**Kick-off: 100-place microtube freezer box**

Research labs keep samples in 1.5 and 2 mL microtubes at −80 °C and lose time, and sometimes samples, when tubes lie loose. We need a lidded freezer box that keeps 100 closed tubes upright and in order. Plan for 100,000 boxes a year.

**What goes in**
- Microtubes: body 10.8 mm, cap rim 13 mm, 39 to 45 mm long.
- Cryovials: up to 12.4 mm diameter and 49 mm tall.
- 100 full tubes weigh about 300 g.

**Where it goes**
- Rack bays 145 mm wide, 170 mm deep and 60 mm high.
- On the bench, full boxes are stacked six high and must not slide off one another.

**In use**
- Every tube stays in its own place if the shut box is tipped over.
- Gloved fingers must get hold of any tube: at least 10 mm of it stands clear of whatever parts it from its neighbours.
- The lid stays attached, lies back on the bench unaided, and opens and shuts with no more than 15 N from a gloved hand.
- The open lid will sometimes hang over the bench's edge and be leaned on. A 15 N push at its front edge must neither break it nor pull it off.
- Users should see which places are filled without opening the box.
- Dust and frost stay out. It need not be airtight.
- Empty mass: 180 g at most.

**Environment**
- Storage at −80 °C, often opened in a warm room. No liquid nitrogen.
- Washed with detergent, wiped with 70% ethanol or dilute bleach, and autoclaved open and empty at 121 °C for 20 minutes.

Processes and suppliers are open.

## Design

## What the tubes and the rack leave me

Ten rows of ten is the squarest layout. The pitch is squeezed from both sides:

- Caps are 13 mm across, so a 13 mm pitch would make them touch.
- A 12.4 mm cryovial plus a divider about 1 mm thick at its root needs 13.4 mm.
- Walls, play and lid add 7 mm to the grid. At a 14 mm pitch the box is 147 mm wide and misses the 145 mm bay.

I take 13.5 mm. The grid is 135 mm and the lid 142 mm wide.

The loads are:

- **Stack:** a full box weighs 1.5 + 3 = 4.5 N, so five on the lowest lid make 22.5 N. I design for 25 N.
- **Open lid over the bench's edge:** the lid folds back until it meets the base's wall, about 20 mm below the hinge axis. The push acts 145 mm away, so the wall pushes back with 15 × 145 / 20 = 109 N. Less the 7 N that the slanting push itself gives forwards, the hinge sees about 100 N.

The second case shapes the hinge.

## Choices that decide the layout

| Choice | Options | Verdict |
|---|---|---|
| Grid | Drop-in grid | Its own 1 mm frame and 0.3 mm of play a side bring the box to 144.6 mm in a 145 mm bay. Loses. |
| | **Dividers moulded with the base** | 142 mm wide, nothing to lose in washing |
| Lid joint | Living hinge | −80 °C is far below PP's glass transition near 0 °C, so a thin web may crack when flexed cold. Loses. |
| | Separate steel pin | An extra piece that meets bleach and steam. Loses. |
| | **Pin moulded on the lid, in hooks on the base** | Turns with play, so nothing flexes in use |
| Closure | Friction-fit lid | A lid 100 K warmer than its base grows by 1 to 1.4 mm across 138 mm, so the grip goes. Loses. |
| | **Sprung tab and catch** | Holds by overlap |
| Material | Polycarbonate | Clearer, but repeated autoclaving and alcohol craze it. Loses. |
| | HDPE | Melts near 130 °C, too soft at 121 °C. Loses. |
| | **Natural PP** | Bears 121 °C and the cleaners, and springs well; milky, and brittle when cold |

## Cells that hold both a tube and a vial

Dividers taper from about 1.0 mm at the floor to 0.5 mm at a rounded top. Cells are 12.5 mm clear at the floor and 13.0 mm at the mouth. The base's inner wall is placed so that rim cells are as wide as the others.

A dimple 6.5 mm across and 0.7 mm deep centres each microtube's tip. A vial bridges it and stands on the floor.

The front-to-rear dividers end 29 mm above the bench and the cross ones at 25 mm. A 39 mm tube, its tip 1.5 mm above the bench, stands 11.5 mm above the higher set.

The ceiling is 49.2 mm above the floor. In an upturned box the shortest tube slides 10.9 mm, and its tip is still 12.6 mm below the lower dividers' tops.

## Lid, skirt and stack

The skirt laps 4.5 mm over the base's lip with 0.5 mm of play a side. An upright cap in a rim cell reaches 60.75 + 6.5 = 67.25 mm from the middle, and a leaning one about 69 mm. The skirt's lead-in starts at 70.5 mm at the sides. At the front the lid's swing brings it in to 69.8 mm at the height of a 45 mm tube's cap. It still goes outside the cap and pushes the tube upright.

The window is 1.8 mm thick and sunk 0.8 mm. A 0.7 mm ridge under the base drops into it with about 0.6 mm a side. As the ridge is shallower than the recess, the box above bears on the border close to the lid's walls, not on the window. The load goes down the skirt to two front lugs, the catch and the rear ledge. With half of the 25 N on the lugs alone, 12.5 N / (2 × 13 × 0.5 mm) = 1.0 MPa.

Base floor and walls are about 1.5 mm. At 2.5 mm they would add 38 cm³, or 34 g, and break the mass limit.

## A latch that rests unbent

The tab is 25 mm wide and 1.3 mm thick, with a 2.5 mm barb. Less 0.5 mm of play, it overlaps the catch by 2.0 mm. A ramp 35° off vertical bends the tab out as the lid comes down. The holding face is only 20° off level. Once shut, the tab is unloaded and cannot creep open.

A room-warm lid on a −80 °C base takes up 1 to 1.5 mm of overlap (147 mm × 100 K × 0.7 to 1.0 × 10⁻⁴), so I keep the full 2.0 mm.

The cold sets the tab's thickness, as PP is about twice as stiff at −80 °C. A 1.8 mm tab would take 9 N to open and 10 N to shut at room temperature, but 18 N and 20 N straight from the freezer. Of the 13° that free the barb, such a tab would give about 5° and the lid's front wall behind it 8°. At 1.3 mm the tab gives (1.8 / 1.3)³ = 2.65 times as much, so the same swing takes 13 / (8 + 5 × 2.65) = 0.61 of the force. That makes 11 N to open and 12 N to shut, straight from the freezer.

## A hinge that is stiff in one place and springy in another

A hook that must open to admit the pin is also weak under the 100 N pull. I split the jobs:

- **Hooks** have a 2.8 mm bore and a plain slot open below, with no throat. The crown is 1.6 mm thick, and cheeks brace the two end hooks.
- **Four keepers** between them carry barbs that reach 0.7 mm under the pin. They stop it dropping out, also under the 13 N that the push on the folded lid gives downwards.

The 2.6 mm pin runs through seven knuckles, set closer near the lid's side walls, which bring the load. A rail 9 mm high stiffens the lid's rear wall behind them. Only the middle knuckle locates the lid sideways, with 0.25 mm a side; the others have 0.5 mm.

## Two mouldings

At 100,000 a year, 100 thin-walled cells and an integral hinge call for injection moulding. Nothing is bought in.

| Piece | Material | Process | What it asks of the shape |
|---|---|---|---|
| Base | Natural PP | Injection moulding, two-plate mould, no side cores | 0.5° draft on dividers; 46 round posts on crossings for ejector pins; keeper barbs cored through windows; sprue under the floor, cut back into it |
| Lid | Natural PP | Injection moulding, two side cores for the barb | 4° draft on the grained skirt; parting through the pin's axis; gate in the middle knuckle, off the window |

## Putting it together

1. Cut back the base's sprue and trim the lid's gate.
2. Hold the lid open behind the base, pin under the hooks.
3. Push the pin up, one side and then the other, until all four keepers click.
4. Shut the lid, then try the latch and a tube in each corner.

## Check against the brief

| Target | Verdict |
|---|---|
| 100 microtubes | Met: 10.8 mm bodies in 12.5 mm cells, caps 0.5 mm apart when upright |
| Cryovials 12.4 × 49 mm | To be tested: 0.13 mm to spare across the floor and 0.2 mm in height, and the vial's edge must clear a 0.4 mm root radius. A −80 °C box takes 0.09 to 0.13 mm of the width and 0.3 to 0.5 mm of the height from a warm vial. If the vial jams, the pitch must grow, for which the bay leaves 3 mm; if it keeps the lid from shutting, the lid must be higher, for which the bay leaves 6 mm |
| Bay 145 × 170 × 60 mm | Met: 142 × 154 × 54 mm |
| Six high, no sliding | Load met: 1.0 MPa at the lugs, against about 30 MPa at PP's yield. A knock against the 0.7 mm ridge is to be tested |
| Tubes stay in place when tipped | Met while the lid stays shut: tips remain 12.6 mm below the dividers' tops. Whether the latch holds in the fall is to be tested, as is a drop |
| 10 mm clear of the dividers | Met: 11.5 mm; a gloved grip on the rim tubes is to be tested |
| Lid attached, lies back | Met: rests on the bench at 184.5° |
| 15 N to open and shut | To be tested: estimated 11 N to open and 12 N to shut straight from the freezer, and about 6 N each way at room temperature. The latch must be tried cold before the lid's mould is released |
| 15 N on the overhanging lid | To be tested: estimated 20 to 25 MPa in hooks and pin, and about 13 N downwards on the keepers. PP yields near 30 MPa at room temperature but is brittle when cold; if the hinge cracks at −80 °C, hooks and pin must be thicker |
| Filled places visible | To be tested: natural PP blurs caps, which lie up to 11 mm below the window |
| Dust and frost | To be tested: lapped skirt, no seal |
| 180 g | Met: about 167 cm³ × 0.9 g/cm³ = 150 g |
| −80 to 121 °C, cleaners | PP bears the heat and cleaners; cold knocks and warping are to be tested |
| 100,000 a year | Met: even at a minute a shot, one cavity for each piece runs about 1,670 hours |

These weak spots remain:

- Snap-cap tabs must be turned toward the cell corners.
- Beside the outer wall, a 39 mm tube shows only 3.5 mm above the lip, so rim tubes are gripped from their other sides. A corner tube has no two opposite sides free; if gloves can't lift it, the wall must be lower there.
- The floor is 0.8 mm thick under each dimple.
- The tab has no stop against a hard pull. If it breaks little beyond 13° when cold, one must be added.
- The thin tab holds less firmly in a knock than a thick one would. Should a tipped box spring open, the holding face must be made more level.
- The lid has no detent between shut and open.

design.py (build123d, millimetres) builds the pieces and their assembly, and ends with product, the parts list, where each made piece names the folder of its shop programs. Its other words: bodies: what moves as one, the first standing still; joins: how the copies of a body hold; joints: a tree, each at 0 in the pose drawn; holds_by: the pair that keeps a setting, or hand, or load; lifted: off the floor for this move; stops: copies that meet at the end of a range; order: each copy with the way it comes from, and how far; show: about six seconds of the product at work; limbs: a latch, tab or flap that bends as part of its piece; carries: the load of its use; yearly: how many are made in a year; spec: the ratings, loads, sizes and flows of such a product; turn: leaves its place by turning.

FILE: design.py
"""100-place freezer box for 1.5 and 2 mL microtubes: a base and a hinged lid, both moulded in natural PP."""
from math import cos, radians, sqrt, tan

from build123d import *


WALL, RIB = 1.5, 1.2
DRAFT, LEAST_DRAFT = 1, 0.5
HEIGHT = 54
SEAT_Z = 32.5  # the lid's rim, the hinge axis and the main parting of both moulds
EDGE_R, ROOT_R = 0.8, 0.5

# Base: its walls taper only a little, so that the rim cells keep their width
BASE_W, BASE_R = 138, 3.5  # at the seat
LIP_H = 4.5  # stands inside the lid's skirt with 0.5 a side, for the shrinkage of two mouldings
LIP_R = 0.3  # where it meets the rear ledge
LUG_X, LUG_W, LUG_H, LUG_OUT = 29, 13, 4, 3.5  # the skirt lands on the two front lugs
RIDGE_W, RIDGE_H = 125, 0.7  # stacks in the window of the box below
SCAR_D, SCAR_DEPTH = 4, 1.2  # the sprue is cut back into the floor, clear of the bench

# Grid: cells 12.5 clear right down to the floor, for tube 1.5 and tube 2 (body 10.8, rim 13) and for cryovials (12.4 x 49)
CELLS, PITCH = 10, 13.5
DIVIDER_T, CREST_R, DIVIDER_R = 0.5, 0.2, 0.4  # at the top edge, which is rounded to lead the tube in; at the root
COLUMN_Z, ROW_Z = 29, 25  # tops of the dividers that run front to rear, and across
DIMPLE_D, DIMPLE_FLAT, DIMPLE_DEPTH = 6.5, 4, 0.7  # centres the tube's tip, so that it stands upright
POST_D = 3  # ejector posts on the crossings
FEW, MANY = (-4, -2, 2, 4), (-4, -2, -1, 0, 1, 2, 4)
POSTS = {-4: range(-4, 5), -3: (-4, 4), -2: MANY, -1: FEW, 0: MANY,
         1: FEW, 2: MANY, 4: (-4, -2, 0, 1, 2, 4)}  # column: rows, from the middle

# Lid: the leather grain of its border and skirt is left to the etching of the mould
LID_W, LID_R, LID_DRAFT, LID_EDGE_R = 142, 5, 4, 2.5  # at the rim
LID_WALL = 2  # stiff enough to back the latch
RIM_T, LEAD_IN = 0.5, 30  # the rim passes outside the caps of leaning tubes, and its lead-in stands them up
WINDOW_W, WINDOW_R, WINDOW_DEPTH, WINDOW_DRAFT = 127, 2, 0.8, 30
WINDOW_T = 1.8

# Latch
TAB_W, TAB_T, TAB_Y, TAB_ROOT_Z, TAB_END_Z = 25, 1.3, -77.2, 41, 23  # thin, so that it gives lightly when cold
ROOF_SLOPE, KNEE_R = 32, 2.5
PIP_X, PIP_Y, PIP_R, PIP_H = 7.5, -74.2, 0.7, 0.25
BARB_Z, BARB_DEPTH, BARB_LAND, BARB_RAMP, HOLD_SLOPE = 29, 2.5, 0.5, 35, 20
CATCH_W, NOSE_H, NOSE_PLAY, LATCH_PLAY = 22, 1, 0.5, 0.3
LATCH_SWING = 13  # frees the barb with 0.4 to spare; the tab has no stop

HINGE_L, HINGE_OFF = 122, 3.25  # the band along the rear seam; from the skirt to the axis
PIN_D, BORE_D, STUB_TAPER = 2.6, 2.8, 4  # the pin's free ends taper, so that they bear near their roots
HOOK_H, HOOK_OUT, HOOK_LEG, HOOK_HEEL = 3, 2.5, 2.2, 2.1  # from the axis to the crown, the back, the foot and its heel
KNUCKLE_XS = (-55, -44, -22, 0, 22, 44, 55)  # closer near the lid's side walls, which bring the load
KNUCKLE_W, KNUCKLE_R = 3, 2.3
COVE_ARC, RAIL_KNEE, RAIL_H = 60, 5, 9  # a rail stiffens the lid's rear wall behind the knuckles
SIDE_PLAY, MIDDLE_PLAY = 0.5, 0.25  # only the middle knuckle locates the lid
KEEPERS, KEEPER_PITCH, KEEPER_L, KEEPER_TOP = 4, 22, 7, 1.5  # springy bars that run on from the hooks' backs
KEEPER_W, KEEPER_BARB = 3, 0.7  # their barbs reach so far under the pin
OPEN, FOLDED = 184.5, 209.3  # the open lid lies on the bench; off the bench it folds on until it meets the base's wall


def rise(run, angle):
    return run * tan(radians(angle))


FLOOR_Z, LIP_Z, CEILING_Z = RIDGE_H + WALL, SEAT_Z + LIP_H, HEIGHT - WINDOW_DEPTH - WINDOW_T
IN_WALL = BASE_W / 2 - WALL  # dividers and ledges end inside the base's wall
ROOM_W = CELLS * PITCH - DIVIDER_T + 2 * rise(LIP_Z - COLUMN_Z, LEAST_DRAFT)  # rim cells are as wide as the others
SKIRT_Y = -LID_W / 2
LEG_Y = TAB_Y + TAB_T  # inner face of the latch's leg
NOSE_Y = LEG_Y + NOSE_PLAY
NOSE_Z = BARB_Z + rise(BARB_DEPTH - NOSE_PLAY, HOLD_SLOPE) + LATCH_PLAY
HINGE_Y = LID_W / 2 + HINGE_OFF
KEEPER_TIP = PIN_D / 2 - KEEPER_BARB
KEEPER_DROP = sqrt((BORE_D / 2) ** 2 - KEEPER_TIP ** 2)  # the barb's tip lies on the bore
COVE_EDGE = Vector(-HINGE_OFF, 0).rotate(Axis.Z, -COVE_ARC)  # from the axis
HINGE = Plane((0, HINGE_Y, SEAT_Z), x_dir=(0, 1, 0), z_dir=(1, 0, 0))  # for sections about the hinge axis
SEAT = Plane.XY.offset(SEAT_Z)


def roof_z(y):
    """Height of the latch's sloping roof."""
    return TAB_ROOT_Z + rise(y - SKIRT_Y, ROOF_SLOPE)


def tapered(width, radius, start, end, angle, depth=None):
    """A block with round corners, square unless it has a depth, that narrows from the height start to the height end."""
    plane = Plane((0, 0, start), x_dir=(1, 0, 0), z_dir=(0, 0, end - start))
    with BuildPart() as block:
        with BuildSketch(plane):
            RectangleRounded(width, depth or width, radius)
        extrude(amount=abs(end - start))
        draft(block.faces().filter_by(Plane.XY, reverse=True), plane, angle)
    return block.part


def base_room():
    with BuildPart() as room:
        add(tapered(ROOM_W, BASE_R - WALL, LIP_Z, FLOOR_Z, LEAST_DRAFT))
        fillet(room.edges().group_by(Axis.Z)[0], DIVIDER_R)
        with Locations((0, 0, FLOOR_Z - DIMPLE_DEPTH / 2)), GridLocations(PITCH, PITCH, CELLS, CELLS):
            Cone(DIMPLE_FLAT / 2, DIMPLE_D / 2, DIMPLE_DEPTH)
    return room.part


def dividers(plane, top):
    """One set of tapered dividers, from wall to wall, rounded into the floor."""
    high = top - FLOOR_Z
    with BuildPart() as wall:
        with BuildSketch(plane) as section, Locations((0, FLOOR_Z)):
            Trapezoid(DIVIDER_T + 2 * rise(high, LEAST_DRAFT), high, 90 - LEAST_DRAFT, align=(Align.CENTER, Align.MIN))
            Rectangle(POST_D, WALL / 2, align=(Align.CENTER, Align.MAX))
            fillet(section.vertices().sort_by_distance((0, FLOOR_Z))[:2], DIVIDER_R)
            fillet(section.vertices().group_by(Axis.Y)[-1], CREST_R)
        extrude(amount=IN_WALL, both=True)
    return [Pos(plane.x_dir * PITCH * (k - CELLS / 2)) * wall.part for k in range(1, CELLS)]


def front_lug():
    """A ledge, cored from below, that reaches back into the front wall."""
    with BuildPart() as lug:
        add(tapered(LUG_W, EDGE_R, SEAT_Z, SEAT_Z - LUG_H, DRAFT, depth=2 * LUG_OUT))
        add(tapered(LUG_W - 2 * RIB, ROOT_R, SEAT_Z - LUG_H, SEAT_Z - WALL, DRAFT, depth=2 * (LUG_OUT - RIB)), mode=Mode.SUBTRACT)
        split(bisect_by=Plane.XZ.offset(-WALL / 2))
    return lug.part


def catch():
    """The ledge that the barb hooks under: a sloping shelf on three ribs."""
    heel_z = NOSE_Z - rise(WALL, HOLD_SLOPE)
    heel, foot = (NOSE_Y + WALL, heel_z), (-IN_WALL, heel_z)
    pocket_w = (CATCH_W - 3 * RIB) / 2
    with BuildPart() as pocket:
        with BuildSketch(Plane.YZ):
            Polygon((-IN_WALL, SEAT_Z - WALL), (SKIRT_Y + WALL / 2, SEAT_Z - WALL), heel, foot, align=None)
        extrude(amount=pocket_w / 2, both=True)
        draft(pocket.faces().filter_by(Axis.X), Plane.XY.offset(heel_z), DRAFT)
    with BuildPart() as ledge:
        with BuildSketch(Plane.YZ):
            Polygon((-IN_WALL, SEAT_Z), (SKIRT_Y, SEAT_Z), (NOSE_Y, NOSE_Z + NOSE_H), (NOSE_Y, NOSE_Z), heel, foot, align=None)
        extrude(amount=CATCH_W / 2, both=True)
        draft(ledge.faces().filter_by(Axis.X), SEAT, -DRAFT)
        with GridLocations(pocket_w + RIB, 0, 2, 1):
            add(pocket.part, mode=Mode.SUBTRACT)
    return ledge.part


def hook_row():
    """The rear ledge and the outside of its hooks, with a gap for each knuckle and a window over each keeper's barb."""
    wall, lip, front = IN_WALL - HINGE_Y, BASE_W / 2 - HINGE_Y, -KNUCKLE_R - SIDE_PLAY
    with BuildPart() as row:
        with BuildSketch(HINGE) as section:
            Ellipse(HOOK_OUT, HOOK_H)
            split(bisect_by=Plane.ZX)
            Polygon((lip, 0), (lip - rise(WALL, LID_DRAFT), WALL), (wall, WALL), (wall, -HOOK_LEG), (HOOK_HEEL, -HOOK_LEG),
                    (HOOK_OUT, 0), align=None)
            fillet(section.vertices().sort_by_distance((lip, 0))[0], LIP_R)
        extrude(amount=HINGE_L / 2, both=True)
        for x in KNUCKLE_XS:
            width = KNUCKLE_W + 2 * (SIDE_PLAY if x else MIDDLE_PLAY)
            for end in (SEAT_Z + HINGE_OFF, SEAT_Z - HINGE_OFF):
                with Locations((x, HINGE_Y + HINGE_OFF)):
                    add(tapered(width, ROOT_R, SEAT_Z, end, -DRAFT, depth=2 * (HINGE_OFF - front)), mode=Mode.SUBTRACT)
        with Locations((0, HINGE_Y + BORE_D / 2 - HOOK_OUT)), GridLocations(KEEPER_PITCH, 0, KEEPERS, 1):
            add(tapered(KEEPER_L, ROOT_R, SEAT_Z, SEAT_Z + HINGE_OFF, -LID_DRAFT, depth=2 * HOOK_OUT), mode=Mode.SUBTRACT)
            add(tapered(KEEPER_L + 2 * rise(KEEPER_TOP, LID_DRAFT), ROOT_R, SEAT_Z + KEEPER_TOP, SEAT_Z + HINGE_OFF, -LID_DRAFT,
                        depth=4 * HOOK_OUT), mode=Mode.SUBTRACT)
    return row.part


def hook_slot():
    """The hooks' bore, open below without a throat. It stops short of the row's ends, which brace the end hooks."""
    with BuildPart() as slot:
        with BuildSketch(HINGE):
            Trapezoid(BORE_D + 2 * rise(HOOK_LEG, DRAFT), HOOK_LEG, 90 - DRAFT, align=(Align.CENTER, Align.MAX))
            Circle(BORE_D / 2)
        extrude(amount=HINGE_L / 2 - RIB, both=True)
    return slot.part


def hinge_ledge():
    """Stiff hooks take the hinge's load. The keepers' barbs, cored through their windows, only keep the pin in."""
    foot = (BORE_D / 2 + rise(HOOK_LEG, DRAFT), -HOOK_LEG)
    with BuildPart() as ledge:
        add(hook_row())
        add(hook_slot(), mode=Mode.SUBTRACT)
        with BuildSketch(HINGE):
            Polygon((KEEPER_TIP, -KEEPER_DROP), foot, (HOOK_HEEL, 0), (BORE_D / 2, 0), align=None)
            Circle(BORE_D / 2, mode=Mode.SUBTRACT)
        barb = extrude(amount=KEEPER_W / 2, both=True, mode=Mode.PRIVATE)
        with GridLocations(KEEPER_PITCH, 0, KEEPERS, 1):
            add(barb)
    return ledge.part


def make_base():
    with BuildPart() as base:
        # Tray, with a lip above the seat
        add(tapered(BASE_W, BASE_R, SEAT_Z, RIDGE_H, DRAFT))
        fillet(base.edges().group_by(Axis.Z)[0], EDGE_R)
        add(tapered(BASE_W, BASE_R, SEAT_Z, LIP_Z, LID_DRAFT))
        add(base_room(), mode=Mode.SUBTRACT)
        # Grid
        add(dividers(Plane.XZ, COLUMN_Z))
        add(dividers(Plane.YZ, ROW_Z))
        high = COLUMN_Z - FLOOR_Z
        with Locations([(column * PITCH, row * PITCH, FLOOR_Z + high / 2) for column, rows in POSTS.items() for row in rows]):
            Cone(POST_D / 2 + rise(high, LEAST_DRAFT), POST_D / 2, high)
        # Front lugs, catch and hinge
        with Locations((-LUG_X, -BASE_W / 2), (LUG_X, -BASE_W / 2)):
            add(front_lug())
        add(catch())
        add(hinge_ledge())
        fillet(base.edges().filter_by(Axis.X).sort_by_distance((0, BASE_W / 2, SEAT_Z - HOOK_LEG))[0], EDGE_R)
        # Stacking ridge and the sprue's scar
        with BuildSketch():
            RectangleRounded(RIDGE_W, RIDGE_W, WINDOW_R)
            offset(amount=-RIB, mode=Mode.SUBTRACT)
        extrude(amount=RIDGE_H)
        with Locations((0, 0, RIDGE_H + SCAR_DEPTH / 2)):
            Cone(SCAR_D / 2, 0, SCAR_DEPTH, mode=Mode.SUBTRACT)
    return base.part


def lid_room():
    """The inside, with a flat ceiling. The skirt is rebated for the base's lip, with a lead-in at each step."""
    with BuildPart() as room:
        add(tapered(LID_W - 2 * LID_WALL, LID_R - LID_WALL, SEAT_Z, CEILING_Z, LID_DRAFT))
        fillet(room.edges().group_by(Axis.Z)[-1], ROOT_R)
        add(tapered(LID_W - 2 * WALL, LID_R - WALL, SEAT_Z, LIP_Z, LID_DRAFT))
        step = WALL + rise(LIP_H, LID_DRAFT)
        add(tapered(LID_W - 2 * step, LID_R - step, LIP_Z, LIP_Z + WALL, LEAD_IN))
        with Locations((0, -WALL)):  # the rear rim keeps its full wall for the hinge
            add(tapered(LID_W - 2 * RIM_T, LID_R - RIM_T, SEAT_Z, SEAT_Z + 2 * WALL, LEAD_IN, depth=LID_W - 2 * (RIM_T + WALL)))
    return room.part


def latch_throat():
    """The room inside the latch, round its barb. It widens toward both ends, where the side cores leave."""
    root_y = SKIRT_Y - rise(TAB_ROOT_Z - SEAT_Z, LEAST_DRAFT)
    knee, root = ((y, roof_z(y) - TAB_T / cos(radians(ROOF_SLOPE))) for y in (LEG_Y, root_y))
    tip_y, tip_z = LEG_Y + BARB_DEPTH, BARB_Z - BARB_LAND
    barb = [(LEG_Y, BARB_Z + rise(BARB_DEPTH, HOLD_SLOPE)), (tip_y, BARB_Z), (tip_y, tip_z),
            (LEG_Y, tip_z - rise(BARB_DEPTH, 90 - BARB_RAMP))]
    with BuildPart() as throat:
        with BuildSketch(Plane.YZ) as side:
            Polygon(root, knee, *barb, (LEG_Y, 0), (0, 0), (0, SEAT_Z), (SKIRT_Y, SEAT_Z), align=None)
            fillet([side.vertices().sort_by_distance(corner)[0] for corner in (knee, root)], EDGE_R)
        extrude(amount=TAB_W)
        draft(throat.faces().filter_by(Axis.X, reverse=True), Plane.YZ, -LEAST_DRAFT)
        mirror(about=Plane.YZ)
    return throat.part


def latch_tab():
    """A sloping roof with two pips, and a hanging leg."""
    inside = SKIRT_Y + RIB
    knee_y = TAB_Y + rise(roof_z(TAB_Y) - TAB_END_Z, LEAST_DRAFT)
    with BuildPart() as tab:
        with BuildSketch(Plane.YZ) as side:
            Polygon((inside, roof_z(inside)), (knee_y, roof_z(knee_y)), (TAB_Y, TAB_END_Z), (inside, TAB_END_Z), align=None)
            fillet(side.vertices().sort_by(Axis.X)[1], KNEE_R)
            fillet(side.vertices().sort_by(Axis.X)[0], ROOT_R)
        extrude(amount=TAB_W / 2, both=True)
        draft(tab.faces().filter_by(Axis.X), SEAT, DRAFT)
        add(latch_throat(), mode=Mode.SUBTRACT)
        with Locations(Location((0, PIP_Y, roof_z(PIP_Y)), (ROOF_SLOPE, 0, 0))):
            with Locations((-PIP_X, 0, PIP_H - PIP_R), (PIP_X, 0, PIP_H - PIP_R)):
                Sphere(PIP_R)
    return tab.part


def hinge_pins():
    """The pin and its knuckles, on a rail that is coved round the hooks."""
    wall, stub, end = -HINGE_OFF - RIB, KNUCKLE_XS[-1] + KNUCKLE_W / 2, HINGE_L / 2 - RIB - SIDE_PLAY
    knee = (COVE_EDGE.X - rise(RAIL_KNEE - COVE_EDGE.Y, LID_DRAFT), RAIL_KNEE)
    with BuildPart() as pins:
        with BuildSketch(HINGE):
            Polygon((wall, 0), (-HINGE_OFF, 0), COVE_EDGE, knee, (wall, RAIL_H), align=None)
            Circle(HINGE_OFF, mode=Mode.SUBTRACT)
        extrude(amount=HINGE_L / 2, both=True)
        draft(pins.faces().filter_by(Axis.X), SEAT, LID_DRAFT)
        with BuildSketch(Plane(HINGE.origin)):
            Polygon((0, 0), (end, 0), (end, PIN_D / 2 - rise(end - stub, STUB_TAPER)), (stub, PIN_D / 2), (0, PIN_D / 2), align=None)
            mirror(about=Plane.YZ)
        revolve(axis=Axis(HINGE.origin, HINGE.z_dir))
        with BuildSketch(HINGE):
            Circle(KNUCKLE_R)
            Polygon((wall, 0), (0, 0), Vector(0, KNUCKLE_R).rotate(Axis.Z, -45), knee, align=None)
        knuckle = extrude(amount=KNUCKLE_W / 2, both=True, mode=Mode.PRIVATE)
        with Locations([(x, 0) for x in KNUCKLE_XS]):
            add(knuckle)
    return pins.part


def make_lid():
    with BuildPart() as lid:
        add(tapered(LID_W, LID_R, SEAT_Z, HEIGHT, LID_DRAFT))
        fillet(lid.edges().group_by(Axis.Z)[-1], LID_EDGE_R)
        add(tapered(WINDOW_W, WINDOW_R, HEIGHT, HEIGHT - WINDOW_DEPTH, WINDOW_DRAFT), mode=Mode.SUBTRACT)
        add(latch_tab())
        add(hinge_pins())
        add(lid_room(), mode=Mode.SUBTRACT)
    return lid.part


if __name__ == "__main__":
    assembly = Compound(children=[
        Location() * make_base(),  # Base-1
        Location() * make_lid(),  # Lid-1
    ])

AXIS = {"at": [0, HINGE_Y, SEAT_Z], "axis": [-1, 0, 0]}
PAIR = ["Lid-1", "Base-1"]
TAB_ROOT_Y = SKIRT_Y - ROOT_R
AJAR, UPRIGHT, CLICK = 8, 78, 2.5  # lid angles: the tab is clear of the base, the lid balances, the barb nears the catch
TOUCH, CREST = 2.1, 0.8  # lid angles: the barb's ramp meets the catch's nose, its tip rides on to the nose
LATCH_FREE = 11  # the tab's swing with the barb's tip on the nose
TUBE_L, RACK_L = 40, 155
TUBE_CAP = [PITCH / 2, PITCH / 2, FLOOR_Z - DIMPLE_DEPTH + TUBE_L]
TAB_LEG = [0, TAB_Y + TAB_T / 2, BARB_Z]
LID_FRONT = [0, -WINDOW_W / 2 - WALL, HEIGHT]
BASE_SIDE = [BASE_W / 2 - rise(SEAT_Z / 2, DRAFT), 0, SEAT_Z / 2]

product = {
    "name": "100-place microtube freezer box",
    "yearly": 100000,
    # Natural PP is milky rather than clear
    "pieces": {"Base": {"folder": "base", "material": "PP", "finish": "clear frosted plastic"},
               "Lid": {"folder": "lid", "material": "PP", "finish": "clear frosted plastic"}},
    "bodies": {"base": ["Base-1"], "lid": ["Lid-1"]},
    # The pin snaps past the keepers and then turns freely in the hooks, so this join lies between two bodies
    "joins": [[*PAIR, "snap"]],
    # The latch is a snap: the lid comes down with the tab at rest, and the catch bends it out by the barb's ramp
    # The barb holds the lid only when it is shut; open, it is left to the hand and its weight
    "joints": [{"name": "lid", "type": "hinge", "on": "base", "moves": "lid", **AXIS, "range": [0, FOLDED], "lifted": True,
                "holds_by": PAIR}],
    # The tab gives about 8° of this swing, and the lid's front wall behind it 5°
    "limbs": [{"name": "latch", "of": "Lid-1", "box": [[-TAB_W, TAB_Y - 1, TAB_END_Z - 1], [TAB_W, TAB_ROOT_Y, TAB_ROOT_Z + 1]],
               "at": [0, TAB_ROOT_Y, roof_z(TAB_ROOT_Y) - TAB_T / 2], "axis": [-1, 0, 0], "range": [0, LATCH_SWING]}],
    "stops": [{"joint": "lid", "at": 0, "between": PAIR}, {"joint": "lid", "at": FOLDED, "between": PAIR}],
    "order": [{"put": ["Base-1"]},
              {"put": ["Lid-1"], "turn": {**AXIS, "angle": OPEN}, "from": [0, 0, -1], "travel": 8}],
    # The tab springs back once it is past the catch, and on shutting the barb's ramp bends it out again
    "show": [{"move": {"latch": LATCH_SWING}, "seconds": 0.6}, {"move": {"lid": OPEN, "latch": 0}, "seconds": 2.2},
             {"move": {"lid": TOUCH}, "seconds": 2.2}, {"move": {"lid": CREST, "latch": LATCH_FREE}, "seconds": 0.6},
             {"move": {"lid": 0}, "seconds": 0.2}, {"move": {"latch": 0}, "seconds": 0.2}],
    "carries": [{"on": ["Base-1"], "newtons": 3}, {"on": ["Lid-1"], "newtons": 25}],  # 100 full tubes; five full boxes on top
    "spec": {
        "size": [LID_W, HINGE_Y + HOOK_OUT - TAB_Y, HEIGHT], "grams": 150,
        "mates": [],
        # Only spills and washing wet the box; it is autoclaved open and empty
        "wetted": PAIR, "meets": ["water", "ethanol", "bleach", "autoclave"], "range_c": [-80, 121],
        "acts": [
            {"act": "slide the full box out of its rack", "mate": "freezer rack", "from": 0, "to": RACK_L, "grip": "Base-1", "at": BASE_SIDE,
             "by": ["friction on the shelf"], "curve": [[0, 1.4], [RACK_L, 1.4]], "source": "worked"},
            {"act": "lid latch", "joint": "latch", "from": 0, "to": LATCH_SWING, "grip": "Lid-1", "at": [0, LEG_Y, TAB_END_Z + 0.5],
             "hold": "Base-1", "by": ["latch"], "curve": [[0, 0], [LATCH_FREE, 4.6], [LATCH_SWING, 5.4]], "source": "worked"},
            # The finger keeps the tab pulled out until the barb is past the catch
            {"act": "lift the lid by its tab", "joint": "lid", "from": 0, "to": AJAR, "grip": "latch", "at": [0, TAB_Y + TAB_T / 2, TAB_END_Z],
             "hold": "Base-1", "by": ["weight"], "curve": [[0, 0.26], [AJAR, 0.25]], "source": "worked"},
            {"act": "swing the lid open", "joint": "lid", "from": AJAR, "to": OPEN, "grip": "latch", "at": TAB_LEG,
             "hold": "Base-1", "by": ["weight"], "curve": [[AJAR, 0.25], [UPRIGHT, 0], [OPEN, -0.26]], "source": "worked"},
            {"act": "tube into hole", "mate": "tube 1.5", "from": TUBE_L, "to": 0, "at": TUBE_CAP,
             "hold": "Base-1", "by": ["weight"], "curve": [[TUBE_L, -0.03], [0, -0.03]], "source": "worked"},
            {"act": "tube from hole", "mate": "tube 1.5", "from": 0, "to": TUBE_L, "at": TUBE_CAP,
             "hold": "Base-1", "by": ["weight"], "curve": [[0, 0.03], [TUBE_L, 0.03]], "source": "worked"},
            {"act": "swing the lid shut", "joint": "lid", "from": OPEN, "to": CLICK, "grip": "latch", "at": TAB_LEG,
             "hold": "Base-1", "by": ["weight"], "curve": [[OPEN, 0.26], [UPRIGHT, 0], [CLICK, -0.26]], "source": "worked"},
            # The barb's ramp rides over the catch, then its tip slides down the nose
            {"act": "press the lid until it clicks", "joint": "lid", "from": CLICK, "to": 0, "grip": "Lid-1", "at": LID_FRONT,
             "hold": "Base-1", "by": [PAIR, "latch"], "source": "worked",
             "curve": [[CLICK, 0], [TOUCH, 0], [CREST, 6.1], [0.7, 1.2], [0.2, 1.2], [0.15, 0], [0, 0]]},
            {"act": "lift", "mate": "bench", "from": 0, "to": HEIGHT, "grip": "Base-1", "at": BASE_SIDE,
             "by": ["weight"], "curve": [[0, 1.5], [HEIGHT, 1.5]], "source": "worked"},  # empty; 4.5 N when full
        ]},
}
